**Feed pushing robot for dairy barns**

**Who needs it, and why**
- Cows sort their feed and throw it out of reach. Somebody has to push it back to the fence many times a day and night.
- The buyer leases barn machines to dairy farms. Units run daily, move between farms and are repaired on site.
- We want a battery robot that drives along the feed alley and pushes the feed back.

**Work**
- Push 1500 N at floor level, at 16 m/min or more.
- Leave a gap of at most 5 mm to a flat floor on the pushing side.
- Cross ramps of 5° between alleys, without feed.
- 48 V supply, 800 W of drive power in all.
- 90 minutes of full pushing on a charge; recharged in 5 hours.

**Limits**
- Passes a door 1.2 m wide and 1.5 m high. At most 450 kg.
- −15 to 40 °C, dust, ammonia, splashing and low-pressure hosing.

**Must fit**
- Our charging post: two upward contacts 34 mm apart, 843 mm above the floor, 59 V, 10 A, pressing up with at most 100 N. The post enters between two upright guides on the robot, 22 mm thick and 124 mm apart.
- Magnetic nails in the alley floor, readable up to 40 mm above it.

**Safety and view**
- Stops for people and animals in its way.
- An emergency stop that still works after one electrical fault.
- Sends the farmer a live picture of the alley.

**Handling and service**
- Can be pushed by hand without power, and lifted with one sling.
- One person opens it with at most 50 N.
- Battery, wheels and wearing edges are changed in the barn with hand tools.

**Business**
- 300 a year, mid-priced. Cost matters, but a stopped robot costs the lessor more.
- The maker is a farm machinery works with its own machining, fabrication, finishing and assembly, and with regional suppliers of castings, forgings, plastics, rubber and electronics.

**Design reasoning**

## What 1500 N at the floor asks

Wheels of 250 mm at 23 rpm give 18 m/min. Pushing then takes 1500 N × 0.3 m/s = 450 W at the floor. Two 400 W motors at 3000 rpm give 1.27 N m each; through 130:1, at 79% efficiency, that is 130 N m a wheel, so 2 × 130 / 0.125 = 2080 N. A 5° ramp needs only 410 × 9.81 × sin 5° = 350 N.

Grip is the harder limit. At a friction of 0.5 the driven tyres need 3000 N on them, about three quarters of a 410 kg robot. I therefore build heavy on purpose, in 19 and 25 mm plate, with three counterweights near the axle. The axle lies 150 mm behind the centre and the trailing castor touches down 290 mm ahead of it. The push, 56 mm up, adds 1500 × 0.056 / 0.44 = 190 N to the axle, so the centre of mass must lie about 20 mm behind the middle.

## Choices

| Question | Taken | Alternative | Why it loses |
|---|---|---|---|
| What touches the feed | round skirt, free to turn | fixed blade | feed drags along it; at friction 0.5 that adds 750 N, and 2250 N exceeds the motors' rated 2080 |
| Who turns the skirt | the feed | a third motor | 750 N at 0.3 m/s is 225 W before losses; the wheels already take about 570 W of 800 |
| Wheels | two driven, one castor | two castors | on uneven concrete a fourth wheel can unload a driven one |
| Skirt bearing | ring between small wheels | 800 mm slewing ring | needs a machined seat; the deck is 8 mm plate |
| Lid | two pairs of links | one hinge at the front links' feet | opened 55°, the front rim drops from 562 to about 305 mm, into the skirt |

## A skirt that rolls along the feed

The band is 1080 mm across. Above it the wall leans in by 9°, so the lid can overhang the skirt's top without reaching past the band. A rubber strip hangs to 4 mm above the floor.

The skirt hangs from one steel ring, 804 mm inside. Four polyurethane wheels carry it, and six acetal rollers centre it. The feed pushes 335 mm below the rollers: 1500 × 0.335 = 502 N m. The skirt's weight, 613 N at 0.291 m from the front carrying wheels, resists with only 179 N m. Four keeper wheels above the ring therefore stop it tipping after 3 mm. At the front the strip then dips to 2.7 mm above the floor.

A laser-cut ring this large can bow by more than those 3 mm. So it is cut from 19 mm plate, levelled, and faced to 16 mm where the wheels run. Nothing is welded to it.

If one roller takes the whole push, its contact pressure is √(1500 × 3190 / (π × 16 × 38)) = 50 MPa, which acetal bears. The tipped ring raises this at one end to an estimated 67 MPa, to be tested.

## Drives that carry no weight in the gearbox

Each wheel has its own 30 mm shaft in two flange bearings. With 1500 N of weight and 750 N of push, 45 mm outside the step to 25 mm, bending there is 1680 × 45 / 1534 = 49 MPa. The torque of 750 × 0.125 = 94 N m adds 31 MPa of shear, together 73 MPa before the notch, whose effect on the shaft's life has to be worked out. The gearbox rides on the shaft, and one pin in a rubber bush, 172 mm away, takes its torque: 130 / 0.172 = 756 N.

## A lid that clears skirt and sling

The links carry the front rim forward past the skirt while lid, mast and head tilt 55°. The rear rim ends 61 mm ahead of the central lifting eye, so a sling runs straight up. Two gas springs pass dead centre halfway and slow the lid toward both ends.

## A head at the post's height

Contacts at 843 mm need a mast, which also lifts the camera. The camera looks 31° down through a window kept clear by blown air. The contact strips sit in an insulator under the head, behind the two guides. A lidar stands above, under a cap at 1335 mm.

## Pieces

| Pieces | Material | Process, and what it asks |
|---|---|---|
| Frame, deck, carrier | S235, 6 to 25 mm | laser-cut; frame and carrier welded, deck screwed on; tabs locate the main cross plates |
| Skirt wall, hoops, bands | S235, 2.3 to 8 mm | laser-cut and rolled in halves |
| Track ring | S235 | laser-cut, levelled, faced, zinc plated |
| Shafts, hubs | C45 | turned; keyways milled or broached |
| Skirt rollers | acetal | turned, with two bearing seats |
| Tyres | natural rubber | moulded onto steel barrels |
| Lid | ABS, 4 mm | thermoformed; 3° draft, 28 mm edge radius |
| Head casing | HDPE, 5 mm | rotomoulded, since the nose overhangs a narrower floor |
| Mast, tower, boxes | S235 | laser-cut, bent, mostly welded |
| Stop guard, tower cap | ASA | injection moulded |
| Air outlet | ASA | printed; it is hollow |
| Insulator; contacts | acetal; copper | milled; laser-cut and nickel plated |
| Nail sensor brackets | stainless 304 | laser-cut and folded; leaves the nails' field alone |
| Gaskets | foam | cut flat |

Gear motors, bearings, castor, track wheels, battery, driver, sensors and switches are bought.

## Power, cables and stopping

A 48 V, 40 Ah pack feeds the driver through a 50 A fuse. Switchgear and controller sit in two sealed boxes on the deck, with a gland for each cable. Head and charging leads run down neck and mast to plugs, then along the lid links.

The stop button has two contacts, each in its own loop. One loop drops the drive contactor; the other drops motor torque and the brakes' supply. A switch that is made only with the lid latched sits in both. A hand lever lifts both spring brakes. Pulled, it stands in the lid's way, so the robot cannot start with its brakes off.

## Building it, and opening it in a barn

Frame, drives and battery come first. The deck follows with ring, wheels and rollers already hung, then boxes, links, skirt halves, lid and mast. The skirt's halves are joined at the upper screws of their seams before their feet are screwed to the ring. Shims under the feet take up the difference in height, so the feet don't bend the ring.

For a battery or wheel, open the lid, part the battery plug, and undo the seams and three ribs. One skirt half comes away, while the ring stays. With its left bar and two plugs off, the pack slides out to the left. Band and strip are screwed on.

## Check

The model that follows doesn't yet have what the rows on gap, ramp, charge, climate, people and barn service ask for, nor the stronger track wheels named below the table; all of these hold up its release.

| Target | Verdict |
|---|---|
| 1500 N push | motors met, 2080 N; grip to be tested, balance to be worked out and tested |
| 16 m/min | met, 18 |
| Gap of 5 mm | 4 at rest on the pushing side; **missed under the full push** if that spreads evenly: 1500 / (1080 × 80) = 0.017 MPa bends the strip's free 25 mm, at 4 MPa modulus, by 0.017 × 25⁴ / (8 × 4 × 5.3) = 39 mm, so it folds. It must be stiffer; by how much has to be worked out together with the ramp; the far side can lift to about 8 |
| 5° ramp | **missed at a sharp foot**: the rear band, 390 behind the axle and 29 up, grounds on its folded 4 mm strip above 3.7°; steady slopes are met. Band and hoop must end above 390 × tan 5° + 4 = 38 mm, plus what the tyres' give and wear take off there; the strip then hangs at least 34 mm below them instead of 25, and the same pressure bends it (34 / 25)⁴ = 3.4 times as far. How thick and hard it must be to hold the gap under the push, and still fold at the ramp, has to be worked out and tested |
| 48 V, 800 W | met, 2 × 400 W |
| 90 minutes | 1920 Wh × 0.8 / 770 W = 2.0 h, with 85% motor efficiency and 100 W for electronics; to be tested cold |
| 5 h charge | 40 Ah / 10 A = 4 h for the pack alone; with the electronics' 100 W also drawn from the post, 40 / 8.3 = 4.8 h; to be tested. In frost lithium cells mustn't be charged, so the pack needs a heater, which it lacks |
| Door, mass | met: 1089 over screw heads, 1335 high, 410 kg |
| Climate, hosing | to be tested; the skirt's underside is open and the lidar stands in the weather, so gear motors, driver, gyroscope and lidar are bought to IP65, tight against dust and a low-pressure jet. Ammonia can crack the brass sleeves, washers and nuts at the charging contacts; copper and stainless steel must replace them |
| Charging post | met: 843 high, 34 apart, guides as given; the plugs bear 80 V and 16 A, and the latch holds the lid against the 100 N |
| Nails | met, sensors 32 above the floor |
| People, animals | **missed**; camera and lidar are not safety-rated, and there is no bumper. A safety-rated sensor must watch the whole path, down to someone lying in it, and open both stop loops; how it tells people and animals from feed, and how the work goes on when cows' heads at the fence stop it, have to be worked out and tested, and it adds cost |
| Stop after one fault | two separate loops; if the second fails, the brakes can stay fed, and what then holds the robot on a ramp has to be worked out; to be tested and formally assessed |
| Live picture | 1080p camera and wireless link; range in the barn to be tested |
| Pushed by hand | brakes release, with the lid open; effort through 130:1 to be tested; with the pack unplugged only below 0.4 m/s, since nothing then takes the current that the motors generate |
| One sling | eye rated 700 kg; balance with the lid open to be tested |
| Opening at 50 N | estimated 10 to 32 N; to be tested, also at −15 °C, where gas springs lose about 12% of their force |
| Barn service | to be tested; hand tools suffice for the screws, but a wheel needs the robot raised, and the skirt half must be turned clear of the open lid. A low hand jack, and a stand that carries the side plate while the wheel is off, must therefore come with the robot, and aren't listed yet; its balance on that stand, with the lid open, has to be tested |
| 300 a year, cost | processes suit the volume; not costed |

Two weak spots remain in the skirt's bearing. If the full push lines up with one track wheel, that wheel carries (613 + 502 / 0.412) / 2 = 916 N, 4% over its 90 kg rating; wheels rated higher must go in. And each roller's setting in its slot is held by the friction of one M10 screw, whose tightening torque must be worked out for 1500 N.

design.py (build123d, millimetres) builds the pieces and their assembly, and ends with product, the parts list, where each made piece names the folder of its shop programs. Part 1 of 5:

FILE: design.py
"""Barn feed pusher: a three-wheeled battery robot with a free-turning conical skirt, a tilting lid and a camera head.

Forward is -y, the robot's left is +x, and the skirt turns about z.
"""

import functools
import math

from build123d import *


# Stock gauges of sheet and plate, and the inner radius that each is bent to
G16, G14, G13, G11 = 1.52, 1.9, 2.28, 3.04
P5, P6, P8, P13, P19, P25 = 4.76, 6.35, 7.94, 12.7, 19.05, 25.4
BEND_R = {G16: 2, G14: 2, G13: 3, G11: 3.2, P5: 5.5, P8: 10}
CLEAR = {3: 3.4, 4: 4.5, 5: 5.5, 6: 6.6, 8: 9, 10: 11}
PITCH = {3: 0.5, 4: 0.7, 5: 0.8, 6: 1, 8: 1.25, 10: 1.5, 16: 2}
TAP_DRILL = {3: 2.5, 4: 3.3, 5: 4.2, 6: 5, 8: 6.8, 10: 8.5, 16: 14}
WELD_NUTS = {4: (9, 3.5, 6), 5: (10, 4, 7), 6: (11, 5, 8)}  # DIN 929: flats, height, and the hole for its pilot
LAMP_WAY, LIDAR_WAY, SMALL_WAY, WIDE_WAY = 10, 15, 20, 35  # holes for grommets
SIDES = (1, -1)  # left, right

# Skirt
BAND_R, BAND_Z, BAND_H = 540, 29, 55
STRIP_T, STRIP_Z = 4, 4  # the rubber wear strip, and its gap to the floor
SLEEVE_D, SLEEVE_L = 16, 3.5  # the band is screwed down on sleeves, which squeeze the strip by an eighth
HOOP_R, HOOP_T = BAND_R - G11 - SLEEVE_L, P8
CONE_Z, SKIRT_TOP, CONE_LEAN = BAND_Z + BAND_H, 582, 9
SEAM_GAP, SEAM_TURN = 0.06, -118  # degrees: half the gap at a seam, and where the seams stand
BAND_SCREW_Z, BAND_SCREW_ANGLES = BAND_Z + BAND_H / 2, range(18, 180, 36)
SPLICE_Z, SPLICE_PITCH, SPLICE_L, SPLICE_H = 435, 32, 70, 26
SEAM_HOLE = 11  # play for the welded halves, under the flanges of the seams' screws
RIM_W, LOWER_RING_R, RIB_W, RIB_ANGLES = 25, 497, 25, (30, 90, 150)
TRACK_R, TRACK_W, TRACK_PLATE = 402, 30, P19  # the ring that carries the skirt, cut round from one plate and never welded: inner radius and section
TRACK_RUN_W, TRACK_H, TRACK_TOL = 24, 16, 0.25  # it is faced on both sides where the wheels run: width, thickness, and how far a face may stray each way
TRACK_SKIM = (TRACK_PLATE - TRACK_H) / 2
EAR_R, EAR_D, SHIM = 441, 24, (8.4, 24, 2)  # each rib's foot is screwed to an ear of that ring, on a shim that sets the skirt's height
RIB_FOOT_W, RIB_FOOT_HOLE, RIM_HOLE = 40, 14, 14  # the feet have 3 of play each way, and a driver reaches their screws through the rim
RIB_WASHER = (8.4, 23, 4)  # DIN 6340, thick enough to bridge that hole

# Lid
LID_R, LID_TOP, LID_Z, LID_WALL, LID_DRAFT = 533, 665, 562, 4, 3
LID_FLAT_R, LID_FALL, LID_EDGE_R = 183, 25, 28
SCOOP_Z = 614
SCOOP_FLOOR, SCOOP_BRIM = (300, 122, 479), (190, 191, 457)  # each outline: y of its apex, and a point x, y on its flank
POCKET_R, POCKET_Z, POCKET_W, POCKET_DRAFT, POCKET_BRIM_R = 470, 634, 32, 30, 9
STOP_AT, SWITCH_AT, PANEL_HOLE = (-25, 364), (38, 364), 22.5
GUARD_W, GUARD_L, GUARD_H, GUARD_WALL, GUARD_FLOOR = 66, 80, 42, 3.6, 2
DRAIN_W, DRAIN_H, DRAIN_L = 8, 3, 9
GUARD_SEAL_D, GUARD_SEAL_T, GUARD_Z = 46, 1, SCOOP_Z + 0.8  # a rubber ring under the guard, inside its drains, squeezed by the button's nut
DUCT_Y, DUCT_W, DUCT_L = -55, 64, 240  # the cable opening under the mast

# Mast and neck
FOOT_W, FOOT_FRONT, FOOT_REAR, FOOT_BOW = 176, -192, 152, 26
SEAL_T, SEAL_GAP = 2, 1.5  # the foam gaskets of foot and head, as cut and as squeezed
FOOT_Z = LID_TOP + SEAL_GAP
FOOT_TOP = FOOT_Z + P5
FOOT_SCREWS = [(side * 71, y) for y in (-158, 118) for side in SIDES]
TUBE_D, TUBE_WALL, TUBE_Y, TUBE_KNEE, TUBE_END, TUBE_LEAN, TUBE_BEND_R = 45, 3, -55, 757, 653, 37, 90
NECK_Y, NECK_LEAN, NECK_W, NECK_D = 12, 11, 224, 52
COVER_W, COVER_H, COVER_S, COVER_POST = 212, 172, 111, 35  # COVER_S: its middle, up the neck's slope
COVER_SCREWS = [(x, COVER_S + s) for x in (-96, 0, 96) for s in (-76, 0, 76) if x or s]
BLOWER_AT, BLOWER_SCREWS = (45, 92), [(31, 77), (50, 62)]
GUSSET_H = 28
VENT_Z, FILTER_SIZE = 19, (90, 4, 26)
COVER_SEAL_T, COVER_GAP = 3, 2  # the foam under the cover's rim, as cut and as squeezed
HOSE_BORE, HOSE_D, SLIT = 10, 13, 2
TRUNK_D, CHARGE_D, CHARGE_X = 8, 4, 4  # the head cable and the two charging cores
NECK_LEADS = {"hose": (7, 0, HOSE_D), "trunk": (-8, 0, TRUNK_D), "sonar": (-3, -10, 4), "plus": (0, 11, 1.8), "minus": (-4, 10, 1.8)}  # place and diameter of each in the neck's grommet
SONAR_WAY = (50, 197)  # where the sonar's lead enters the neck's back plate

# Head
HEAD_Z, HEAD_TOP, HEAD_WALL = 891, 1071, 5
HEAD_ROWS = [  # z; y of the nose and of the tail; half widths of the tail, the side panel and the nose; y where the panel ends; length of the nose's corner
    (HEAD_Z, -338, 116, 64, 64, 64, 22, 17),
    (HEAD_Z, -351, 141, 77, 77, 77, 30, 17),
    (904, -359, 136, 78, 78, 78, 32, 17),
    (916, -366, 129, 79, 79, 79, 35, 17),
    (928, -373, 122, 80, 80, 80, 38, 17),
    (939, -380, 116, 81, 87, 87, 36, 17),
    (954, -389, 107, 81, 87, 87, 27, 17),
    (975, -401, 94, 81, 87, 87, 10, 17),
    (996, -414, 77, 79, 87, 87, -22, 17),
    (1010, -423, 63, 77, 87, 87, -65, 15),
    (1019, -431, 53, 75, 85, 86, -115, 18),
    (1028, -445, 40, 70, 78, 82, -145, 26),
    (1036, -467, 20, 63, 69, 78, -150, 38),
    (1044, -489, -8, 54, 61, 74, -155, 44),
    (1053, -501, -28, 47, 57, 70, -160, 40),
    (1062, -502, -36, 44, 56, 66, -160, 32),
    (HEAD_TOP, -496, -41, 43, 55, 63, -160, 26),
    (HEAD_TOP, -482, -53, 32, 44, 50, -160, 18),
]
HEAD_CORNER = 17
RIVET_HEAD = SEAL_GAP
PLATE_Z = HEAD_Z - RIVET_HEAD - G11  # underside of the head plate
HEAD_SCREWS = [(side * x, y) for x, y in ((46, 80), (62, -105), (62, -293)) for side in SIDES]
MOUTH_W, MOUTH_REAR, MOUTH_DEPTH, NOTCH_W, NOTCH_Y, NOTCH_S, NOTCH_DEPTH = 100, 60, 14, 132, -306, 114, 24  # the casing's openings
FACE_Y, FACE_LEAN, FACE_W, FACE_H = -353, 31, 144, 127
WINDOW_W, WINDOW_H, WINDOW_S, PANE_T = 84, 60, 47, 3
FACE_SCREWS = [(side * 58, s) for s in (47, 78) for side in SIDES]
OUTLET_W, OUTLET_H, OUTLET_D, OUTLET_S = 98, 26, 14, 94
CAMERA_POST, CAMERA_PITCH = 40, 28
VISION_Y, VISION_SCREWS = -228, (70, 128)
PIN_X, PIN_Y, PIN_D, PIN_Z = 62, -338, 22, 808
PORT_Y, PORT_W, PORT_L, PORT_Z = -225, 108, 200, 862
BEAM_W, BEAM_REAR, BEAM_Z, CROSS_Z = 72, -34, 866, 853
INSULATOR_T, RAMP_L, RAMP_H, INSULATOR_STEP, INSULATOR_SCREWS = 17, 28, 6, 3, (78, 120)
CONTACT_X, CONTACT_W, CONTACT_L, CONTACT_SINK, CONTACT_PITCH = 17, 22, 124, 3, 80
PORT_HOLE_Y, CONTACT_SLEEVE_D = -142, 10
SONAR_Y, SONAR_Z, SONAR_SIDE, SONAR_L, SONAR_PIVOT = 141, 863, 32, 26, 14  # under the tail; SONAR_Y: its face
SONAR_SCREW_Y, SONAR_PITCH, SONAR_EAR_T = 108, 18, 2

# On the head
BEACON_Y, BEACON_PITCH = -85, 44
STRUT_Y, STRUT_D, STRUT_WALL, STRUT_LEAN, CAP_PATTERN, FLANGE_D = -188, 25, 2, 35, 44, 82
BLANK_Y, BLANK_D, BLANK_PATTERN, BLANK_HOLE, BLANK_SEAL_T = -281, 53, 28, 22, 1  # the round cap between strut and tower
LAMP_Y, LAMP_Z, LAMP_SCREW_Y, LAMP_PITCH = -497, 1099, -445, 60
PAD_T, PAD_GAP = 3, 2.5  # the rubber under tower, strut and lamp, as cut and as squeezed
PAD_TOP, ROOF_SLEEVE_D = HEAD_TOP + PAD_GAP, 10  # all three are screwed down on steel sleeves to the backing plate, so no plastic or rubber lies in the joint
TOWER_Y, TOWER_W, TOWER_Z, TOWER_TOP, TOWER_FLANGE = -316, 102, PAD_TOP, 1286, 24
TOWER_D, TOWER_FOOT_Y = 97, -364
CHEEK_SLIT_Y, CHEEK_SLIT, CHEEK_BRIDGE = 16, 4, 18
TOWER_WINDOW, TOWER_WINDOW_Z = (56, 88), 1174
TOWER_INSIDE = TOWER_W - 2 * G11 - 0.3
HAT_Z, HAT_H, HAT_RISE, HAT_W, HAT_PITCH = 1234, 64, 17, 40, 74
SHROUD_Y, SHROUD_Z, SHROUD_TILT, SHROUD_H, SHROUD_D = -411, 1131, 17, 52, 76
SHROUD_PLAY = 1  # of the shroud between the tower's folded walls, and of the seat between the shroud's
SHROUD_W = TOWER_W - 2 * G11 - SHROUD_PLAY
LIDAR_SEAT, LIDAR_BACK, LIDAR_PATTERN = 16, 40, 55
CAP_Y, CAP_R, CAP_TOP, CAP_WALL, CAP_SCREW_R = -395, 106, 1335, 2.4, 90
CAP_Z = TOWER_TOP + P6
TOP_D, TOP_SCREWS = 68, [(side * 36, TOWER_Y - y) for y in (14, 56) for side in SIDES]
BACKING_Y, BACKING_SIZE = -305, (76, 298)  # the plate inside the roof that carries lamp, tower and strut

# Frame
FRAME_X, FRAME_Z, DECK_TOP, DECK_R = 200, 55, 450, 400
DECK_Z = DECK_TOP - P8
BULKHEADS, TAIL_Y, SHELF_Z, NOSE_Y = (-175, 0), 352, 195, -425
TAB_L, TAB_Z, SHELF_TAB_Y, NOSE_TAB_Y, TAB_PLAY = 60, 380, 270, -255, 1
BAY_Y, BATTERY_SIZE, BAR_PITCH = sum(BULKHEADS) / 2, (430, 140, 190), 176
BAY_Z = FRAME_Z + P19
GRIP, GRIP_Z = (12, 90, 24), 155  # the sunk grip in each end of the battery
BAR_Z = BAY_Z + GRIP_Z
SIDE_WAY_Z, PACK_LOOP_X = 330, 305  # the pack's leads rise outside the left side plate, and come in over the bay
EDGE_SCREWS, MIDDLE_SCREWS, EDGE_DEPTH = (-280, -215, 215, 280), (-50, 50), 24
CASTOR_Y, CASTOR_HOLES, CASTOR_TRAIL, CASTOR_D = -345, (80, 105), 55, 160
WEIGHT_Y, WEIGHT_SIZE, WEIGHT_COUNT, WEIGHT_PITCH = 110, (180, 170), 3, 110
SENSOR_Z, SENSOR_L, SENSOR_PITCH, SENSOR_SCREW_Z, SENSOR_TIE_Z = 50, 300, 240, 85, 135
POST_D, POST_H, EYE_DEPTH = 45, 70, 30

# Drives, from the middle plane outward
AXLE_Y, WHEEL_D, WHEEL_W, WHEEL_X = 150, 250, 80, 310
AXLE_Z = WHEEL_D / 2
BARREL_D, BARREL_WALL, TREAD_COUNT, TREAD_DEPTHS = 203, 6, 12, (4, 3.5)  # a depth for each hand of grooves
SHAFT_D, SHAFT_FROM, SHAFT_STEP, SHAFT_END, JOURNAL_D, SHAFT_PLAY, END_DEPTH = 30, 60, 265, 318, 25, 0.04, 24
KEY_W, KEY_H, KEY_L, KEY_DEPTH = 8, 7, 40, 4  # DIN 6885 A 8 x 7
KEYS = [(161, SHAFT_D), (291, JOURNAL_D)]
HUB_D, HUB_L, HUB_FACE, HUB_FLANGE_D, HUB_FLANGE_T, WHEEL_PCD = 50, 54, 40, 105, 12, 80
UCF_SIDE, UCF_PITCH, UCF_FLANGE, UCF_MIDDLE, UCF_GRUB = 108, 83, 14, 18, 35.2  # UCF206
HANGER_X, HANGER_PITCH, SHAFT_HOLE = 103, 36, 46
STAGES = [(52, 10.4, 8, 24), (39, 7.5, 35, 14), (30, 6, 52, 10)]  # from the output: pitch radii of wheel and pinion, depth and width of the mesh
GEAR_AXES = [sum(wheel + pinion for wheel, pinion, *_ in STAGES[:n]) for n in range(4)]
GEARBOX_T, GEARBOX_W, GEARBOX_GAP, SHAFT_SLEEVE_L = 72, 124, 3, 23  # the gearbox rides on the shaft, with end play between two sleeves and clear of the frame
TORQUE_ARM, TORQUE_PIN_D, TORQUE_PIN_L, TORQUE_BUSH_D = 172, 16, 26, 25  # one pin in a rubber bush takes its torque
MOTOR_SIDE, MOTOR_L, BRAKE_L, ENCODER_L = 80, 68, 28, 20
PLUG_SIZES = [(17, 22, 50), (8, 10, 32), (12, 15, 42), (23, 28, 62)]  # thread, diameter and length of the plugs for motor, brake, signals and battery
BATTERY_PLUGS = (3, 2)
SOCKET_L, SOCKET_THREAD = 10, 8

# Skirt rollers, which centre the track and take the feed's push
ROLLER_D, ROLLER_H, ROLLER_ANGLES = 70, 36, range(30, 360, 60)
ROLLER_PLAY = 0.5  # set with a feeler at each roller, where the track runs closest
ROLLER_R = TRACK_R - ROLLER_D / 2 - ROLLER_PLAY
BALL_D, BALL_BORE, BALL_W, BALL_LAND = 35, 15, 11, 21.4  # bearing 6202
STUD_HEX, STUD_HEX_H, STUD_NECK, STUD_DEPTH = 27, 31, 2, 16
ROLLER_Z = DECK_Z - STUD_HEX_H - STUD_NECK - ROLLER_H
TRACK_Z = ROLLER_Z + (ROLLER_H - TRACK_H) / 2
TRACK_TOP = TRACK_Z + TRACK_H

# Track wheels, on level axles: the lower one of each hanger carries the skirt, and the upper one keeps it from tipping
CARRY_D, CARRY_W, CARRY_COLLAR = 50, 18, 7
KEEPER_GAP = 3  # the track runs free, even where the welded frame twists the deck
CARRY_Z = (TRACK_Z - CARRY_D / 2, TRACK_TOP + KEEPER_GAP + CARRY_D / 2)
CARRY_ANGLES, CARRY_FACE_R = range(45, 360, 90), TRACK_R + 1 - CARRY_COLLAR
CARRY_HANGER_W, CARRY_PITCH, CARRY_DEPTH = 70, 44, 16

# Lid linkage, as (y, z) with the lid shut
FRONT_FOOT, REAR_FOOT, FRONT_TOP, REAR_TOP = (-260, 485), (-170, 480), (-40, 595), (180, 540)
LID_OPEN = 102  # degrees of the front link; the lid then leans 55, and its rear rim stands 60 ahead of the hoisting eye
STOP_ARM, STOP_D, STOP_L = 120, 30, 16  # a rubber ring on each bracket stops the front link
BRACKET_X, LINK_W, BUSH_D, PIVOT_D, PIVOT_L, BUSH_FLANGE = 138, 36, 14, 12, 16, 1
PIVOT_SHIM = 0.2  # under each pivot screw's head; the link keeps its end play on the shoulder
LINK_X = BRACKET_X + BUSH_FLANGE
BRACKET_SCREWS = [(102, y) for y in (-305, -230, -155)]
LINK_OUT = LINK_X + P13
SPRING_ARM, SPRING_DEAD, SPRING_L, SPRING_STROKE = 75, 52, 304, 100  # the springs pass dead centre at SPRING_DEAD degrees of the link, and brake the lid toward both ends
SPRING_SPARE = 8  # the extension that they still have left there, against 2 of their own tolerance and 3 of the frame's
SPRING_X, SPRING_SHOULDER, SPRING_SLOT_Y, SPRING_SLOT = (LINK_OUT + FRAME_X) / 2, 12, -264, (124, 28)
SPRING_POST_D, SPRING_SPIGOT, SPRING_POST_DEPTH = 20, 12, 13
CARRIER_TOP = POCKET_Z - LID_WALL
CARRIER_Z = CARRIER_TOP - P6
ARM_ANGLES, ARM_RIB_H, ARM_RIB_END = range(45, 360, 90), 30, 450
BAR_Y, BAR_W, BAR_TOP = 302, 66, 591  # the latch lies on this bar, and its handle clears the rim of the tipped skirt
REST_X, BUFFER_H, REST_SCREWS = 168, 20, [(118, BAR_Y + y) for y in (-16, 16)]
LATCH_AT, LATCH_OPEN, LATCH_SLOT_R, LATCH_SLOT_FROM, LATCH_T, LATCH_HOLE = (70, 290), 42, 28, 20, P8, 8.3
CATCH_X, CATCH_Y, CATCH_GAP = LATCH_AT[0] + 10, 236, 1.5
CATCH_SCREWS = [(CATCH_X, y) for y in (192, 214)]
MAGNET_ARM, MAGNET_D, MAGNET_H, MAGNET_GAP = 85, 25, 12, 4  # the latch carries the lid switch's magnet, so the switch is made only with the lid shut and latched
LID_SWITCH_AT, LID_SWITCH_Z = (LATCH_AT[0], LATCH_AT[1] + MAGNET_ARM), BAR_TOP - MAGNET_H - MAGNET_GAP
LID_SWITCH_D, LID_SWITCH_L, LID_SWITCH_NUT = 18, 36, 4
SWITCH_POST_X, SWITCH_POST_TOP = LID_SWITCH_AT[0] - 22, LID_SWITCH_Z - 16
SWITCH_POST_SCREWS = [(SWITCH_POST_X - 24, LID_SWITCH_AT[1] + y) for y in (-8, 8)]

# Hand release of the brakes: a lever on the deck pulls the levers of both brakes together through one Bowden cable
BRAKE_LEVER_Z, BRAKE_LEVER_T, BRAKE_LEVER_L, BRAKE_LEVER_TURN = -5, 4, 118, 4
RELEASE_AT, RELEASE_PITCH, RELEASE_PIVOT, RELEASE_NOSE = (-92, 110), 32, 36, 50
RELEASE_L, RELEASE_ARM, RELEASE_TURN = 170, 22, 100  # pulled, it stands past centre and in the lid's way, so the robot can't be started

# Electrics on the deck
BOX_X, BOX_Y, BOX_W, BOX_L, BOX_POST = 258, 5, 140, 320, 95
BOX_POSTS = [(x, y) for x in (-57, 57) for y in (-135, 135)]
BOX_SCREWS = [(x, y) for x in (-20, 20) for y in (-135, 135)]
PANEL_SIZE, PANEL_GAP = (132, 290), 2  # the mounting plate in each box stands on sealing washers
PANEL_TOP = G14 + PANEL_GAP + P5
GLAND_X, GLAND_Z, GASKET_T, GASKET_SQUEEZE = (-40, 0, 40), (46, 76), 6, 2.2  # a gland for each cable, in a low and a high row
LOW, HIGH = 0, 1
SPARE_WAYS = [(1, -1, 0, HIGH), (1, 1, 0, LOW), (-1, -1, 2, HIGH)]  # side, end, column and row of the holes that take a vent plug instead
CONTACTORS, FUSES, CONVERTER = [(-32, y) for y in (-12, 32, 76)], [(20, 12), (50, 12)], (0, -78)
CHARGE_DIODE, MINUS_BAR, FUSE_BLOCK, DIODES, FUSE_WAYS, FUSE_PITCH = (34, 62), (34, 86), (34, 112), (-32, 112), 5, 7
BOARD_SIZE, BOARD_POST, BOARD_T = (100, 220), 10, 1.6
BOARD_HOLES = [(x, y) for x in (-45, 45) for y in (-105, 0, 105)]
BOARD_PLUGS = {
    "switchgear": (27, 94), "supply": (0, 94), "driver": (-27, 94), "lid": (27, 77), "tail sensor": (-27, 77),
    "stop": (27, -94), "gyroscope": (0, -94), "front sensor": (-27, -94), "head": (27, -77), "battery": (0, -77), "48 V": (-27, -77),
}
DRIVER_AT, DRIVER_SCREWS, GYRO_AT, GYRO_PITCH = (0, 305), (130, 70), (0, 120), 66
BATTERY_WAY, SENSOR_WAY, MOTOR_WAY_Y, MOTOR_WAY_RUN = (60, BAY_Y), (-85, 215), 175, 76  # where cables pass through the deck
FRONT_LANE, REAR_LANE, RUN_H = -346, 248, 62  # where they run across it, and how high
TIE_SHORT, LINK_TIES, CARRIER_TIE = 27, (135, 175), (41, 150)
MAST_PLUG_X, MAST_PLUG_L, MAST_PLUG_PITCH = 54, 36, 44
ISOLATOR_Y, ISOLATOR_SIZE, ISOLATOR_PITCH, ISOLATOR_SCREW = -228, (37, 40, 16), 19, 26  # the two halves of the battery's plug meet at ISOLATOR_Y

BASE, HANG = (Align.CENTER, Align.CENTER, Align.MIN), (Align.CENTER, Align.CENTER, Align.MAX)


def sin(degrees):
    return math.sin(math.radians(degrees))


def cos(degrees):
    return math.cos(math.radians(degrees))


def tan(degrees):
    return math.tan(math.radians(degrees))


def span(a, b):
    return math.hypot(b[0] - a[0], b[1] - a[1])


def grid(across, along, x=0, y=0):
    """The four corners of a screw pattern."""
    return [(x + a * across / 2, y + b * along / 2) for b in SIDES for a in SIDES]


def pair(at, across=0, along=0):
    """Two screws, one each side of a point."""
    return [(at[0] + side * across / 2, at[1] + side * along / 2) for side in SIDES]


def both(points):
    """Points of the left side, and their mirror images."""
    return [(side * x, y) for side in SIDES for x, y in points]


DECK_TIES = [(-BATTERY_WAY[0], -270), *both([(150, FRONT_LANE), (160, REAR_LANE)])]
ISOLATOR_SCREWS = pair((BATTERY_WAY[0], ISOLATOR_Y - ISOLATOR_SCREW), ISOLATOR_PITCH)
MAST_PLUGS = both([(MAST_PLUG_X, FRONT_TOP[0])])


def holes(points, d):
    """Round holes in the sketch that is open."""
    with Locations(*points):
        Circle(d / 2, mode=Mode.SUBTRACT)


def bore(places, d, depth):
    """Holes from each place along its -z, in the part that is open."""
    with Locations(*places):
        Cylinder(d / 2, depth, align=HANG, mode=Mode.SUBTRACT)


def drill_depth(d, depth):
    return depth + 3 * PITCH[d]


def tapped(places, d, depth):
    """Blind tapped holes from each place along its -z, with the tap drill's run-on and point."""
    r, deep = TAP_DRILL[d] / 2, drill_depth(d, depth)
    bore(places, d, depth)
    bore(places, 2 * r, deep)
    with Locations(*[place * Pos(0, 0, -deep) for place in places]):
        Cone(0, r, r / tan(59), align=HANG, mode=Mode.SUBTRACT)


def outline(points, radius=0):
    """A polygon with rounded corners; a point's third number is its own radius."""
    if sum(a[0] * b[1] - a[1] * b[0] for a, b in zip(points, [*points[1:], points[0]])) < 0:
        points = points[::-1]
    face = Face(Wire.make_polygon([p[:2] for p in points]))
    for p in points:
        if r := p[2] if len(p) > 2 else radius:
            face = face.fillet_2d(r, [face.vertices().sort_by_distance(p[:2])[0]])
    return face


def strip(points, t):
    """The section of a folded sheet: one face runs through the points, and the metal lies to their left."""
    ways = [(Vector(b) - Vector(a)).normalized() for a, b in zip(points, points[1:])]
    near, far = [], []
    for p, a, b in zip(points, [ways[0], *ways], [*ways, ways[-1]]):
        q = Vector(p) + Vector(-a.Y - b.Y, a.X + b.X) * (t / (1 + a.dot(b)))
        turn = a.cross(b).Z
        bent = abs(turn) > 1e-6
        near.append((*p, bent * (BEND_R[t] + t * (turn > 0))))
        far.append((q.X, q.Y, bent * (BEND_R[t] + t * (turn < 0))))
    return outline(near + far[::-1])


def tray(width, length, height, t):
    """An open box folded from one sheet, standing on z = 0, with relieved corners."""
    knee = BEND_R[t] + t
    with BuildPart() as box:
        for plane, wide, run in ((Plane.XZ, width, length), (Plane.YZ, length, width)):
            with BuildSketch(plane):
                add(strip([(-wide / 2, height), (-wide / 2, 0), (wide / 2, 0), (wide / 2, height)], t))
            extrude(amount=run / 2 - knee - 0.5, both=True)
        with Locations(*[(side * (width - t) / 2, 0, knee + t) for side in SIDES]):  # the side walls run on to close the corners
            Box(t, length - 2 * t - 0.6, height - knee - t, align=BASE)
    return box.part


def turned(profile, arc=360, start=0):
    """A solid of revolution about z from points (radius, z) or (radius, z, corner radius)."""
    with BuildPart() as body:
        with BuildSketch(Plane.XZ.rotated((0, 0, start))):
            add(outline(profile))
        revolve(axis=Axis.Z, revolution_arc=arc)
    return body.part


def blend(points, t):
    """The point at t on the uniform cubic B-spline of these control points, which runs round."""
    i, f = math.floor(t), t % 1
    weights = ((1 - f) ** 3, 3 * f**3 - 6 * f * f + 4, -3 * f**3 + 3 * f * f + 3 * f + 1, f**3)
    return [sum(w * points[(i + k - 1) % len(points)][n] for k, w in enumerate(weights)) / 6 for n in range(len(points[0]))]


def sculpt(surface, ups, rounds, wall=0):
    """A solid lofted through rings of surface(u, v); with a wall, the room inside it. The last of rounds closes the ring."""
    def point(u, v, step=0.001):
        at = surface(u, v)
        return at - (surface(u, v + step) - surface(u, v - step)).cross(surface(u + step, v) - surface(u - step, v)).normalized() * wall if wall else at

    start, end = ([a + (b - a) * f for f in (0, 0.1, 0.4)] for a, b in (ups[:2], ups[:-3:-1]))  # close rings keep the ends from swinging
    rings = [[point(u, v) for v in rounds[:-1]] for u in (*start, *ups[1:-1], *end[::-1])]
    for end in (0, -1):
        rings[end] = [Vector(p.X, p.Y, round(rings[end][0].Z, 1)) for p in rings[end]]
    return Solid.make_loft([Wire([Edge.make_spline(ring, periodic=True, parameters=list(rounds))]) for ring in rings])


def seat(origin, z_dir, x_dir=None):
    return Plane(origin=origin, x_dir=x_dir, z_dir=z_dir).location


FLIP = Rot(180, 0, 0)
NECK = seat((0, NECK_Y, FOOT_TOP), (0, cos(NECK_LEAN), sin(NECK_LEAN)), (-1, 0, 0))  # on the neck's front face: y up its slope, z rearward
FACE = seat((0, FACE_Y, PLATE_Z), (0, -cos(FACE_LEAN), -sin(FACE_LEAN)), (1, 0, 0))  # on the camera face: y up its slope, z outward
SHROUD = Pos(0, SHROUD_Y, SHROUD_Z) * Rot(SHROUD_TILT, 0, 0)


# ---------------------------------------------------------------- skirt


def cone_r(z, depth=0):
    """The skirt's radius at a height, so deep under its outer face."""
    return HOOP_R - G13 * cos(CONE_LEAN) + (G13 - depth) / cos(CONE_LEAN) - (z - CONE_Z) * tan(CONE_LEAN)


def half_ring(inner, outer, z, height):
    return turned([(inner, z), (outer, z), (outer, z + height), (inner, z + height)], 180 - 2 * SEAM_GAP, SEAM_GAP)


def radial(angle, r, z, lean=0):
    """A place on a round wall: z outward, x along the wall."""
    return Rot(0, 0, angle) * seat((r, 0, z), (cos(lean), 0, sin(lean)), (0, 1, 0))


SPLICE_R = cone_r(SPLICE_Z, G13) / cos(CONE_LEAN)
SPLICE_TURN = math.degrees(SPLICE_PITCH / 2 / SPLICE_R)
PANEL_SLANT = (SKIRT_TOP - CONE_Z) / cos(CONE_LEAN) - G13 * tan(CONE_LEAN)
PANEL_HOLE_TURN = SPLICE_TURN / cos(CONE_LEAN)
HOOP_HOLE_TURN = math.degrees(SPLICE_PITCH / 2 / (HOOP_R - HOOP_T))
SEAM_ANGLES = (HOOP_HOLE_TURN, 180 - HOOP_HOLE_TURN)


def make_skirt_panel():
    foot = Vector(cone_r(CONE_Z, G13), CONE_Z)
    up, out = Vector(-sin(CONE_LEAN), cos(CONE_LEAN)) * PANEL_SLANT, Vector(cos(CONE_LEAN), sin(CONE_LEAN)) * G13
    with BuildPart() as panel:
        add(turned([(p.X, p.Y) for p in (foot, foot + out, foot + out + up, foot + up)], 180 - 2 * SEAM_GAP, SEAM_GAP))
        bore([radial(a, cone_r(SPLICE_Z, G13), SPLICE_Z, CONE_LEAN) * Pos(0, 0, 5) for a in (PANEL_HOLE_TURN, 180 - PANEL_HOLE_TURN)], SEAM_HOLE, 10)
    return panel.part


def screwed_hoop(outer, t, z, d, seam_d=SEAM_HOLE):
    with BuildPart() as hoop:
        add(half_ring(outer - t, outer, z, CONE_Z - z))
        bore([radial(a, outer + 1, BAND_SCREW_Z) for a in BAND_SCREW_ANGLES], d, t + 2)
        bore([radial(a, outer + 1, BAND_SCREW_Z) for a in SEAM_ANGLES], seam_d, t + 2)
    return hoop.part


def make_skirt_hoop():
    return screwed_hoop(HOOP_R, HOOP_T, BAND_Z, 8)


SLEEVE_HOLE = SLEEVE_D + 0.5


def make_wear_strip():
    return screwed_hoop(HOOP_R + STRIP_T, STRIP_T, STRIP_Z, SLEEVE_HOLE, SLEEVE_HOLE)


def make_band():
    return screwed_hoop(BAND_R, G11, BAND_Z, CLEAR[8])


def ears(angles):
    return [(EAR_R * cos(a), EAR_R * sin(a)) for a in angles]


def make_skirt_rim():
    with BuildPart() as rim:
        add(half_ring(cone_r(SKIRT_TOP) - RIM_W, cone_r(SKIRT_TOP - 0.4, G13), 0, G11))
        bore([Pos(*p, G11) for p in ears(RIB_ANGLES)], RIM_HOLE, G11)
    return rim.part


EAR_ANGLES, RIB_TOP = [a + half for half in (0, 180) for a in RIB_ANGLES], TRACK_TOP + TRACK_SKIM + SHIM[2]


def make_skirt_track():
    """It stays between its wheels when the skirt's halves come off; z = 0 is its lower running face."""
    with BuildPart() as track:
        with BuildSketch(Plane.XY.offset(-TRACK_SKIM)) as flat:
            Circle(TRACK_R + TRACK_W)
            with PolarLocations(EAR_R - EAR_D / 2, len(EAR_ANGLES), EAR_ANGLES[0]):
                SlotCenterToCenter(EAR_D, EAR_D)
            fillet([v for v in flat.vertices() if abs(math.hypot(v.X, v.Y) - TRACK_R - TRACK_W) < 0.01 and abs(v.Y) > 1], 6)
            holes([(0, 0)], 2 * TRACK_R)
            holes(ears(EAR_ANGLES), 8)
        extrude(amount=TRACK_PLATE)
        bore([Pos(0, 0, z) for z in (0, TRACK_H + TRACK_SKIM)], 2 * (TRACK_R + TRACK_RUN_W), TRACK_SKIM)
    return track.part


def make_lower_ring():
    return half_ring(LOWER_RING_R, HOOP_R - HOOP_T, 0, G11)


def make_skirt_rib():
    """It hangs from its foot, and hands the feed's push up to it; sketched in radius and height."""
    low, high = HOOP_R - HOOP_T - 0.1, cone_r(RIB_TOP, G13 + 0.1)
    knee = CONE_Z + (cone_r(CONE_Z, G13 + 0.1) - low) / tan(CONE_LEAN)
    with BuildPart() as rib:
        with BuildSketch():
            add(outline([(low - RIB_W, CONE_Z), (low, CONE_Z), (low, knee), (high, RIB_TOP), (EAR_R + EAR_D / 2 + 5, RIB_TOP)]))
        extrude(amount=P5 / 2, both=True)
    return rib.part


def make_rib_foot():
    """Its origin lies on its screw, and +x points outward."""
    x, y, near = cone_r(RIB_TOP + P6, G13 + 1) - EAR_R, RIB_FOOT_W / 2, -RIB_FOOT_HOLE
    with BuildPart() as foot:
        with BuildSketch():
            add(outline([(near, -y, 8), (x, -y), (x, y), (near, y, 8)], 2))
            holes([(0, 0)], RIB_FOOT_HOLE)
        extrude(amount=P6)
    return foot.part


LOWER_SPLICE_R = HOOP_R - HOOP_T


def splice_holes(r):
    return [Pos(0, 0, -r) * Rot(0, side * math.degrees(SPLICE_PITCH / 2 / r), 0) * Pos(0, 0, r) for side in SIDES]


def splice(r):
    """A tapped strap behind a seam, rolled to this outer radius."""
    turn = math.degrees(SPLICE_L / 2 / r)
    with BuildPart() as strap:
        with BuildSketch(Plane(origin=(0, 0, -r), x_dir=(sin(-turn), 0, cos(turn)), z_dir=(-cos(turn), 0, sin(-turn)))):
            with Locations((r - HOOP_T / 2, 0)):
                Rectangle(HOOP_T, SPLICE_H)
        revolve(axis=Axis((0, 0, -r), (0, 1, 0)), revolution_arc=2 * turn)
        bore([hole * Pos(0, 0, 1) for hole in splice_holes(r)], 8, HOOP_T + 2)
    return strap.part


def make_upper_splice():
    return splice(SPLICE_R)


def make_lower_splice():
    return splice(LOWER_SPLICE_R)


# ---------------------------------------------------------------- lid

LID_SCREWS = [(POCKET_R * cos(a), POCKET_R * sin(a)) for a in ARM_ANGLES]
POST_NECK_D, POST_HOLE = 16, 18


def lid_height(x, y):
    """The dome, and the scoop that is sunk into it at the rear."""
    f = max(math.hypot(x, y) - LID_FLAT_R, 0) / (LID_R - LID_EDGE_R - LID_FLAT_R)
    floor, brim = (apex + (fy - apex) * abs(x / fx) ** 2.7 for apex, fx, fy in (SCOOP_FLOOR, SCOOP_BRIM))
    k = min(max((floor - y) / (floor - brim), 0), 1)
    return SCOOP_Z + (LID_TOP - LID_FALL * f**1.6 - SCOOP_Z) * k * k * (3 - 2 * k)


def lid_surface(u, v):
    """u runs from the rim's lower edge (0) over the rounded edge (1 to 2) to the flat (3); v is the angle round the lid."""
    rim_top = lid_height((LID_R - LID_EDGE_R) * cos(v), (LID_R - LID_EDGE_R) * sin(v)) - LID_EDGE_R * (1 - sin(LID_DRAFT))
    edge = LID_R - (rim_top - LID_Z) * tan(LID_DRAFT) - LID_EDGE_R * cos(LID_DRAFT)
    if u < 1:
        z = LID_Z + u * (rim_top - LID_Z)
        r = LID_R - (z - LID_Z) * tan(LID_DRAFT)
    elif u < 2:
        turn = LID_DRAFT + (u - 1) * (90 - LID_DRAFT)
        r = edge + LID_EDGE_R * cos(turn)
        z = lid_height((LID_R - LID_EDGE_R) * cos(v), (LID_R - LID_EDGE_R) * sin(v)) - LID_EDGE_R * (1 - sin(turn))
    else:
        r = edge + (u - 2) * (LID_FLAT_R - 10 - edge)
        reach = LID_R - LID_EDGE_R + (u - 2) * (LID_FLAT_R - 10 - LID_R + LID_EDGE_R)
        z = lid_height(reach * cos(v), reach * sin(v))
    return Vector(r * cos(v), r * sin(v), z)


def pocket(wall):
    """One screw pocket, open toward the rim, grown by a wall."""
    with BuildPart() as room:
        for z in (POCKET_Z - wall, LID_TOP):
            r = POCKET_W / 2 + wall / cos(POCKET_DRAFT) + (z - POCKET_Z) * tan(POCKET_DRAFT)
            with BuildSketch(Plane.XY.offset(z)):
                with BuildLine():
                    near, far = (POCKET_R - r * sin(8), r * cos(8)), (LID_R + 20, r / cos(8) + (LID_R + 20 - POCKET_R) * tan(8))
                    ThreePointArc(near, (POCKET_R - r, 0), (near[0], -near[1]))
                    Polyline((near[0], -near[1]), (far[0], -far[1]), far, near)
                make_face()
        loft(ruled=True)
        fillet(room.faces().sort_by(Axis.Z)[0].edges().sort_by(Axis.X)[:3], 3 + wall)
    return room.part


@functools.cache
def lid_body(wall=0):
    """The lid as a solid, or the room under it."""
    ups = [*(n / 5 for n in range(-bool(wall), 10)), *(2 + n / 33 for n in range(34))]
    rounds = [*range(-80, 50, 10), 50, 55, *range(60, 120, 2), 120, 125, *range(130, 281, 10)]
    with BuildPart() as body:
        add(sculpt(lid_surface, ups, rounds, wall))
        with PolarLocations(0, 4, 45):
            add(pocket(wall), mode=Mode.SUBTRACT)
        brims = [e for e in body.faces().sort_by(SortBy.AREA)[-1].edges() if e.length < 100 and min(span(p, tuple(e.center())) for p in LID_SCREWS) < 60]
        fillet(brims, POCKET_BRIM_R - wall)
    return body.part


def make_lid():
    with BuildPart() as lid:
        add(lid_body())
        add(lid_body(LID_WALL), mode=Mode.SUBTRACT)
        with BuildSketch(Plane.XY.offset(LID_TOP + 1)):
            with Locations((0, DUCT_Y)):
                SlotOverall(DUCT_L, DUCT_W, rotation=90)
            for points, d in ((FOOT_SCREWS, POST_HOLE), (LID_SCREWS, CLEAR[10]), ((STOP_AT, SWITCH_AT), PANEL_HOLE)):
                with Locations(*points):
                    Circle(d / 2)
        extrude(amount=-70, mode=Mode.SUBTRACT)
    return lid.part


def guard_drains():
    """Three drains through the foot of the guard's wall"""
    with BuildPart() as drains:
        with Locations(*[Rot(0, 0, a) * Pos(size / 2, 0) for a, size in ((0, GUARD_W), (90, GUARD_L), (180, GUARD_W))]):
            Box(2 * DRAIN_L, DRAIN_W, DRAIN_H, align=BASE)
    return drains.part


def make_stop_guard():
    with BuildPart() as guard:
        for low, wall, draft, mode in ((0, 0, 1, Mode.ADD), (GUARD_FLOOR, GUARD_WALL, -1, Mode.SUBTRACT)):
            for z in (low, GUARD_H):
                inset = wall + (z - low) * tan(draft)
                with BuildSketch(Plane.XY.offset(z)):
                    RectangleRounded(GUARD_W - 2 * inset, GUARD_L - 2 * inset, 29 - inset)
            loft(ruled=True, mode=mode)
        fillet([e for e in guard.edges() if abs(e.center().Z - GUARD_FLOOR) < 0.01], 1.2)
        for plane, x, reach in ((Plane.YZ.offset(-GUARD_W), 16, 2 * GUARD_W), (Plane.XZ, 11, -GUARD_L)):  # finger notches at both sides and at the rear
            with BuildSketch(plane):
                add(outline([(-x, GUARD_H / 2, 5), (x, GUARD_H / 2, 5), (x + 2, GUARD_H + 1), (-x - 2, GUARD_H + 1)]))
            extrude(amount=reach, mode=Mode.SUBTRACT)
        bore([Pos(0, 0, GUARD_FLOOR)], PANEL_HOLE, GUARD_FLOOR)
        add(guard_drains(), mode=Mode.SUBTRACT)
    return guard.part


def make_guard_seal():
    with BuildPart() as seal:
        with BuildSketch():
            Circle(GUARD_SEAL_D / 2)
            holes([(0, 0)], PANEL_HOLE)
        extrude(amount=GUARD_SEAL_T)
    return seal.part


# ---------------------------------------------------------------- mast and neck


def tube_y(z):
    """The middle of the mast tube's slanted leg at a height."""
    return TUBE_Y - (TUBE_KNEE - z) * tan(TUBE_LEAN)


NECK_HOLE_Y = NECK_Y + NECK_D / 2 / cos(NECK_LEAN)
NECK_H = PLATE_Z - FOOT_TOP
NECK_WAY_Y = NECK_HOLE_Y - NECK_H * tan(NECK_LEAN)
NECK_SIDE = [(86, 0), (NECK_W / 2, 22), (NECK_W / 2, NECK_H - 25), (70, NECK_H)]


def foot_outline():
    with BuildSketch() as flat:
        with BuildLine():
            x = FOOT_W / 2
            for end, bow in ((FOOT_FRONT, FOOT_BOW), (FOOT_REAR, -FOOT_BOW)):
                ThreePointArc((-x, end + bow), (0, end), (x, end + bow))
            for side in SIDES:
                Line((side * x, FOOT_FRONT + FOOT_BOW), (side * x, FOOT_REAR - FOOT_BOW))
        make_face()
        fillet(flat.vertices(), 16)
    return flat.sketch


def make_foot_plate():
    with BuildPart() as plate:
        with BuildSketch():
            add(foot_outline())
            holes(FOOT_SCREWS, CLEAR[8])
            holes([(0, NECK_HOLE_Y)], SMALL_WAY)
            with Locations((0, tube_y(FOOT_Z + P5 / 2))):
                Ellipse(TUBE_D / 2 + 0.3, TUBE_D / 2 / cos(TUBE_LEAN) + P5 / 2 * tan(TUBE_LEAN) + 0.3, mode=Mode.SUBTRACT)
        extrude(amount=P5)
    return plate.part


def make_foot_gasket():
    """It seals the lid's cable opening and the holes of the four posts"""
    with BuildPart() as gasket:
        with BuildSketch():
            add(foot_outline())
            offset(amount=-2)
            holes(FOOT_SCREWS, POST_NECK_D + 0.4)
            with Locations((0, DUCT_Y)):
                SlotOverall(DUCT_L, DUCT_W, rotation=90, mode=Mode.SUBTRACT)
        extrude(amount=SEAL_T)
    return gasket.part


def make_mast_tube():
    with BuildPart() as tube:
        with BuildLine(Plane.YZ):
            FilletPolyline((0, 0), (0, TUBE_KNEE - PLATE_Z), (tube_y(TUBE_END) - TUBE_Y, TUBE_END - PLATE_Z), radius=TUBE_BEND_R)
        with BuildSketch():
            Circle(TUBE_D / 2)
            Circle(TUBE_D / 2 - TUBE_WALL, mode=Mode.SUBTRACT)
        sweep()
    return tube.part


def make_gusset():
    rear = lambda z: tube_y(FOOT_TOP + z) + TUBE_D / 2 / cos(TUBE_LEAN)
    with BuildPart() as gusset:
        with BuildSketch():
            add(outline([(rear(0), 0), (NECK_Y, 0), (NECK_Y - GUSSET_H * tan(NECK_LEAN), GUSSET_H), (rear(GUSSET_H), GUSSET_H)]))
            holes([(-6 - 19 * n, GUSSET_H / 2 + 2) for n in range(4)], 5)
        extrude(amount=P5 / 2, both=True)
    return gusset.part


def neck_side(side):
    """A folded side wall, between the neck's front and back plates; its edges are square to the sheet."""
    points = [(NECK_SIDE[0][0], 0.05), *NECK_SIDE[1:3], (NECK_SIDE[3][0], NECK_H - 0.05)]
    with BuildPart() as wall:
        with BuildSketch(Plane.XZ):
            add(strip(points, G14))
        extrude(amount=2 * NECK_D, both=True)
        with BuildSketch(Plane(Pos(0, -NECK_Y, -FOOT_TOP) * NECK).offset(G14 + 0.35)):
            Rectangle(2 * NECK_W, 4 * NECK_H)
        extrude(amount=NECK_D - G14 - P5 - 0.7, mode=Mode.INTERSECT)
        add(Solid.thicken(Shell([f for f in wall.faces() if f.normal_at().X > 0.3 and f.area > 100]), -G14), mode=Mode.REPLACE)
        if side < 0:
            mirror(about=Plane.YZ, mode=Mode.REPLACE)
    return wall.part


def make_left_neck_side():
    return neck_side(1)


def make_right_neck_side():
    return neck_side(-1)


def neck_outline(near, far):
    """The octagon of a plate that lies between two depths behind the neck's front face."""
    up = lambda z, depth: (z - depth * sin(NECK_LEAN)) / cos(NECK_LEAN)
    half = [(x, up(z, near if z < NECK_H / 2 else far), 3 * (x == NECK_W / 2)) for x, z in NECK_SIDE]
    return outline(half + [(-x, s, r) for x, s, r in half[::-1]])

def make_neck_front():
    with BuildPart() as plate:
        with BuildSketch():
            add(neck_outline(0, G14))
            holes([(-x, s) for x, s in BLOWER_SCREWS], CLEAR[4])
        extrude(amount=G14)
    return plate.part


COVER_DROP, COVER_DEPTH = -NECK_D * tan(NECK_LEAN), COVER_POST + G16 - COVER_GAP


def make_neck_back():
    with BuildPart() as plate:
        with BuildSketch():
            add(neck_outline(NECK_D - P5, NECK_D))
            with Locations((0, COVER_S + COVER_DROP)):
                RectangleRounded(COVER_W - 40, COVER_H - 40, 8, mode=Mode.SUBTRACT)
            holes([(x, s + COVER_DROP) for x, s in COVER_SCREWS], 4)
            holes([SONAR_WAY], LAMP_WAY)
        extrude(amount=P5)
    return plate.part


def make_neck_cover():
    with BuildPart() as cover:
        add(tray(COVER_W, COVER_H, COVER_DEPTH, G16))
        bore([Pos(x, s - COVER_S, G16) for x, s in COVER_SCREWS], CLEAR[4], G16)
        with BuildSketch(Plane.XZ.offset(-COVER_H / 2)):  # the blower breathes through the lower wall
            with Locations((0, VENT_Z)):
                with GridLocations(12, 0, 7, 1):
                    SlotOverall(16, 4, rotation=90)
        extrude(amount=G16, mode=Mode.SUBTRACT)
    return cover.part


def make_neck_gasket():
    """It lies on the neck's back, under the cover's rim"""
    with BuildPart() as gasket:
        with BuildSketch():
            RectangleRounded(COVER_W + 2, COVER_H + 1, 3)
            RectangleRounded(COVER_W - 10, COVER_H - 10, 2, mode=Mode.SUBTRACT)
        extrude(amount=COVER_SEAL_T)
    return gasket.part


def make_filter_mat():
    with BuildPart() as mat:
        Box(*FILTER_SIZE)
    return mat.part


# ---------------------------------------------------------------- head


def head_surface(u, v):
    """u runs up through the rows, v round the outline."""
    ends = [[2 * a - b for a, b in zip(HEAD_ROWS[end], HEAD_ROWS[inner])] for end, inner in ((0, 1), (-1, -2))]
    z, nose, tail, back, panel, front, end, corner = blend([ends[0], *HEAD_ROWS, ends[1]], u + 1)
    r, step = HEAD_CORNER, 10 + (40 - end) / 8
    half = [(front - 2.2 * r, nose), (front - r, nose), (front - r / 8, nose + corner / 8), (front, nose + corner), (front, nose + 1.5 * corner + r), ((front + panel) / 2, (nose + end) / 2)]
    half += [(panel, end - 3 * step), (panel, end - step), (back, end + step / 2), (back, (end + step + 2 * tail - 1.5 * back) / 3 - 0.1 * back)]
    half += [(0.9 * back, tail - 0.38 * back), (0.55 * back, tail - 0.04 * back)]
    return Vector(*blend([(0, nose), *half, (0, tail + 0.02 * back), *[(-x, y) for x, y in half[::-1]]], v), z)


@functools.cache
def head_body(wall=0):
    """The casing as a solid, or the room inside it."""
    return sculpt(head_surface, [n / 3 for n in range(3 * len(HEAD_ROWS) - 2)], [n / 2 for n in range(53)], wall)


BLANK_SCREWS, LAMP_SCREWS, SONAR_SCREWS = grid(BLANK_PATTERN, BLANK_PATTERN, y=BLANK_Y), pair((0, LAMP_SCREW_Y), LAMP_PITCH), pair((0, SONAR_SCREW_Y), SONAR_PITCH)
STRUT_SCREWS, TOWER_SCREWS = (grid(CAP_PATTERN, CAP_PATTERN, y=y) for y in (STRUT_Y, TOWER_FOOT_Y))
ROOF_SCREWS, ROOF_SLEEVE_HOLE = LAMP_SCREWS + STRUT_SCREWS + TOWER_SCREWS, ROOF_SLEEVE_D + 1.5  # the roof grows more with heat than the backing plate
ROOF_HOLES = [
    (CLEAR[4], pair((0, BEACON_Y), along=BEACON_PITCH) + BLANK_SCREWS),
    (ROOF_SLEEVE_HOLE, ROOF_SCREWS),
    (LAMP_WAY, [(0, BEACON_Y), (0, LAMP_SCREW_Y)]),
    (LIDAR_WAY, [(0, TOWER_FOOT_Y)]),
    (BLANK_HOLE, [(0, BLANK_Y)]),
]
RIVET_D = 9


def mouth():
    """The opening in the casing's floor."""
    half = [(NOTCH_W / 2, FACE_Y - 25), (NOTCH_W / 2, NOTCH_Y), (MOUTH_W / 2, NOTCH_Y), (MOUTH_W / 2, MOUTH_REAR)]
    return outline(both(half)[:4] + both(half)[:3:-1], 7)


def make_head_casing():
    with BuildPart() as casing:
        add(head_body())
        add(head_body(HEAD_WALL), mode=Mode.SUBTRACT)
        extrude(Pos(0, 0, HEAD_Z - 1) * mouth(), amount=MOUTH_DEPTH + 1, mode=Mode.SUBTRACT)
        with BuildSketch(Plane(FACE)):  # the notch behind the camera face
            with Locations((0, NOTCH_S)):
                RectangleRounded(NOTCH_W, NOTCH_S + 10, 8, align=(Align.CENTER, Align.MAX))
        extrude(amount=-NOTCH_DEPTH, mode=Mode.SUBTRACT)
        bore([Pos(x, y, HEAD_Z + HEAD_WALL + 2) for x, y in HEAD_SCREWS], RIVET_D, HEAD_WALL + 3)
        for d, points in ROOF_HOLES:
            bore([Pos(x, y, HEAD_TOP + 1) for x, y in points], d, HEAD_WALL + 2)
    return casing.part


def make_head_plate():
    top = (FACE_Y - FACE_H * sin(FACE_LEAN), FACE_H * cos(FACE_LEAN))
    face = Pos(0, 0, -PLATE_Z) * FACE
    with BuildPart() as plate:
        with BuildSketch(Plane.YZ):
            add(strip([top, (FACE_Y, 0), (134, 0)], G11))
        extrude(amount=FACE_W / 2, both=True)
        fillet(plate.edges().filter_by(Axis.Z).group_by(Axis.Y)[-1], 66)
        fillet([e for e in plate.edges().filter_by(GeomType.LINE) if abs(e.length - G11) < 0.01 and e.center().Z > top[1]], 6)
        with BuildSketch():
            for points, d in (
                (HEAD_SCREWS, CLEAR[6]), (pair((0, PIN_Y), 2 * PIN_X), 6.3), (grid(*VISION_SCREWS, y=VISION_Y), WELD_NUTS[4][2]),
                ([(0, PORT_HOLE_Y), (0, TUBE_Y)], SMALL_WAY), ([(0, NECK_WAY_Y)], WIDE_WAY), (SONAR_SCREWS, 4),
            ):
                with Locations(*points):
                    Circle(d / 2)
        extrude(amount=G11, mode=Mode.SUBTRACT)
        with BuildSketch(Plane(face)):
            with Locations((0, WINDOW_S)):
                RectangleRounded(WINDOW_W, WINDOW_H, 3)
            with Locations(*FACE_SCREWS):
                Circle(CLEAR[5] / 2)
            with Locations((0, OUTLET_S)):
                Circle(HOSE_BORE / 2 + 0.2)
        extrude(amount=-G11, mode=Mode.SUBTRACT)
    return plate.part


SEAL_X, SEAL_FRONT, SEAL_REAR, SEAL_FOOT = FACE_W / 2 - 0.5, FACE_Y + 4, 100, 4  # SEAL_FOOT: where the face gasket begins, above the bend


def make_head_gasket():
    """It lies on the head plate, round the opening in the casing's floor"""
    with BuildPart() as gasket:
        with BuildSketch():
            add(outline([(-SEAL_X, SEAL_FRONT), (SEAL_X, SEAL_FRONT), (SEAL_X, SEAL_REAR, 30), (-SEAL_X, SEAL_REAR, 30)]))
            add(mouth(), mode=Mode.SUBTRACT)
            holes(HEAD_SCREWS, 13.2)
        extrude(amount=SEAL_T)
    return gasket.part


def make_face_gasket():
    """It carries the head gasket on up the back of the camera face, round the casing's notch"""
    with BuildPart() as gasket:
        with BuildSketch():
            add(outline([(-SEAL_X, SEAL_FOOT), (SEAL_X, SEAL_FOOT), (SEAL_X, FACE_H - 1, 6), (-SEAL_X, FACE_H - 1, 6)]))
            with Locations((0, NOTCH_S)):
                RectangleRounded(NOTCH_W, NOTCH_S + 10, 8, align=(Align.CENTER, Align.MAX), mode=Mode.SUBTRACT)
        extrude(amount=SEAL_T)
    return gasket.part


def make_beam():
    length = BEAM_REAR - PORT_Y - PORT_L / 2
    with BuildPart() as beam:
        with BuildSketch(Plane.XZ):
            add(strip([(-BEAM_W / 2, PLATE_Z - BEAM_Z), (-BEAM_W / 2, 0), (BEAM_W / 2, 0), (BEAM_W / 2, PLATE_Z - BEAM_Z)], G11))
        extrude(amount=length)
        with BuildSketch():  # it forks round the mast tube
            SlotCenterToCenter(2 * (BEAM_REAR - TUBE_Y), TUBE_D + 0.3, rotation=90)
        extrude(amount=G11, mode=Mode.SUBTRACT)
    return beam.part


def make_port_housing():
    with BuildPart() as housing:
        add(tray(PORT_W, PORT_L, PLATE_Z - PORT_Z, G11))
        with BuildSketch():
            RectangleRounded(58, 124, 6)
            with Locations(*grid(*INSULATOR_SCREWS)):
                Circle(WELD_NUTS[5][2] / 2)
        extrude(amount=G11, mode=Mode.SUBTRACT)
    return housing.part


def make_cross_plate():
    with BuildPart() as plate:
        Box(2 * PIN_X - PIN_D, PLATE_Z - CROSS_Z, P5, align=(Align.CENTER, Align.MIN, Align.CENTER))
    return plate.part


PIN_PROFILE = [(PIN_D / 2 - 1, 0), (PIN_D / 2, 1), (PIN_D / 2, PLATE_Z - PIN_Z), (3, PLATE_Z - PIN_Z), (3, PLATE_Z - PIN_Z + 2.5), (2.5, PLATE_Z - PIN_Z + 3)]


def make_guide_pin():
    return turned([(0, 0), *PIN_PROFILE, (0, PIN_PROFILE[-1][1])])


COUNTERBORE_D, COUNTERBORE_H = 10, 7
CONTACT_SLEEVE_HOLE = CONTACT_SLEEVE_D + 0.2  # each strip is clamped on two brass sleeves, so no plastic lies in the joint


def make_insulator():
    """Built contact side up."""
    with BuildPart() as block:
        with BuildSketch(Plane.YZ):
            y, low = PORT_L / 2, INSULATOR_T - RAMP_H
            add(outline([(-y, 0), (y, 0), (y, low), (y - RAMP_L, INSULATOR_T), (RAMP_L - y, INSULATOR_T), (-y, low)]))
        extrude(amount=PORT_W / 2, both=True)
        with Locations(*level(pair((0, 0), PORT_W), INSULATOR_T)):  # its ramped part steps in along both sides
            Box(2 * INSULATOR_STEP, PORT_L, RAMP_H, align=HANG, mode=Mode.SUBTRACT)
        with BuildSketch(Plane.XY.offset(INSULATOR_T)):
            with GridLocations(2 * CONTACT_X, 0, 2, 1):
                SlotOverall(CONTACT_L + 0.4, CONTACT_W + 0.4, rotation=90)
        extrude(amount=-CONTACT_SINK, mode=Mode.SUBTRACT)
        bore([Pos(*p, INSULATOR_T) for p in grid(2 * CONTACT_X, CONTACT_PITCH)], CONTACT_SLEEVE_HOLE, INSULATOR_T)
        bore([Pos(*p, INSULATOR_T) for p in grid(*INSULATOR_SCREWS)], CLEAR[5], INSULATOR_T)
        bore([Pos(*p, INSULATOR_T) for p in grid(*INSULATOR_SCREWS)], COUNTERBORE_D, COUNTERBORE_H)
    return block.part


COUNTERSINK_D = 11.2  # ISO 10642 M5


def make_contact_strip():
    with BuildPart() as contact:
        with BuildSketch():
            SlotOverall(CONTACT_L, CONTACT_W, rotation=90)
        extrude(amount=P5)
        with Locations(*[(*p, P5) for p in pair((0, 0), along=CONTACT_PITCH)]):
            CounterSinkHole(CLEAR[5] / 2, COUNTERSINK_D / 2, counter_sink_angle=90)
    return contact.part


def make_window():
    with BuildPart() as pane:
        with BuildSketch():
            RectangleRounded(WINDOW_W + 12, WINDOW_H + 12, 4)
        extrude(amount=PANE_T)
    return pane.part


def make_air_outlet():
    """A hollow lip: air comes in at the spigot and leaves by a slit along the window's upper edge."""
    with BuildPart() as outlet:
        with BuildSketch():
            RectangleRounded(OUTLET_W, OUTLET_H, 3)
        extrude(amount=OUTLET_D)
        fillet(outlet.faces().sort_by(Axis.Z)[-1].edges(), 2.5)
        with BuildSketch(Plane.YZ):
            y = OUTLET_H / 2
            add(outline([(y - 3, 2), (y - 3, OUTLET_D - 3), (0, OUTLET_D - 3), (3 - y, 2 + SLIT), (-y, 2 + SLIT), (-y, 2)]))
        extrude(amount=WINDOW_W / 2, both=True, mode=Mode.SUBTRACT)
        Cylinder(HOSE_BORE / 2, 16, align=HANG)
        chamfer(outlet.edges().sort_by(Axis.Z)[0], 0.5)
        bore([Pos(0, 0, 3)], HOSE_BORE - 2.5, 20)
    return outlet.part


def make_camera_carrier():
    with BuildPart() as carrier:
        with BuildSketch():
            with Locations((0, 55)):
                RectangleRounded(NOTCH_W - 3, 62, 4)
            holes(FACE_SCREWS, CLEAR[5])
            holes(grid(CAMERA_PITCH, CAMERA_PITCH, y=WINDOW_S), CLEAR[3])
            holes([(0, WINDOW_S)], 14)
        extrude(amount=G13)
    return carrier.part


# ---------------------------------------------------------------- lidar tower


def make_tower_pad():
    with BuildPart() as pad:
        with BuildSketch():
            with Locations((0, TOWER_Y - TOWER_D / 2 - TOWER_FOOT_Y)):
                RectangleRounded(TOWER_W - 2, TOWER_D, 6)
            holes(grid(CAP_PATTERN, CAP_PATTERN), ROOF_SLEEVE_D)
            holes([(0, 0)], LIDAR_WAY)
        extrude(amount=PAD_T)
    return pad.part


def make_strut_pad():
    with BuildPart() as pad:
        with BuildSketch():
            Circle(FLANGE_D / 2)
            holes(grid(CAP_PATTERN, CAP_PATTERN), ROOF_SLEEVE_D)
        extrude(amount=PAD_T)
    return pad.part


def make_lamp_pad():
    with BuildPart() as pad:
        with BuildSketch():
            with Locations((0, -11)):
                RectangleRounded(LAMP_PITCH + 24, 42, 4)
            holes(pair((0, 0), LAMP_PITCH), ROOF_SLEEVE_D)
            holes([(0, 0)], LAMP_WAY)
        extrude(amount=PAD_T)
    return pad.part
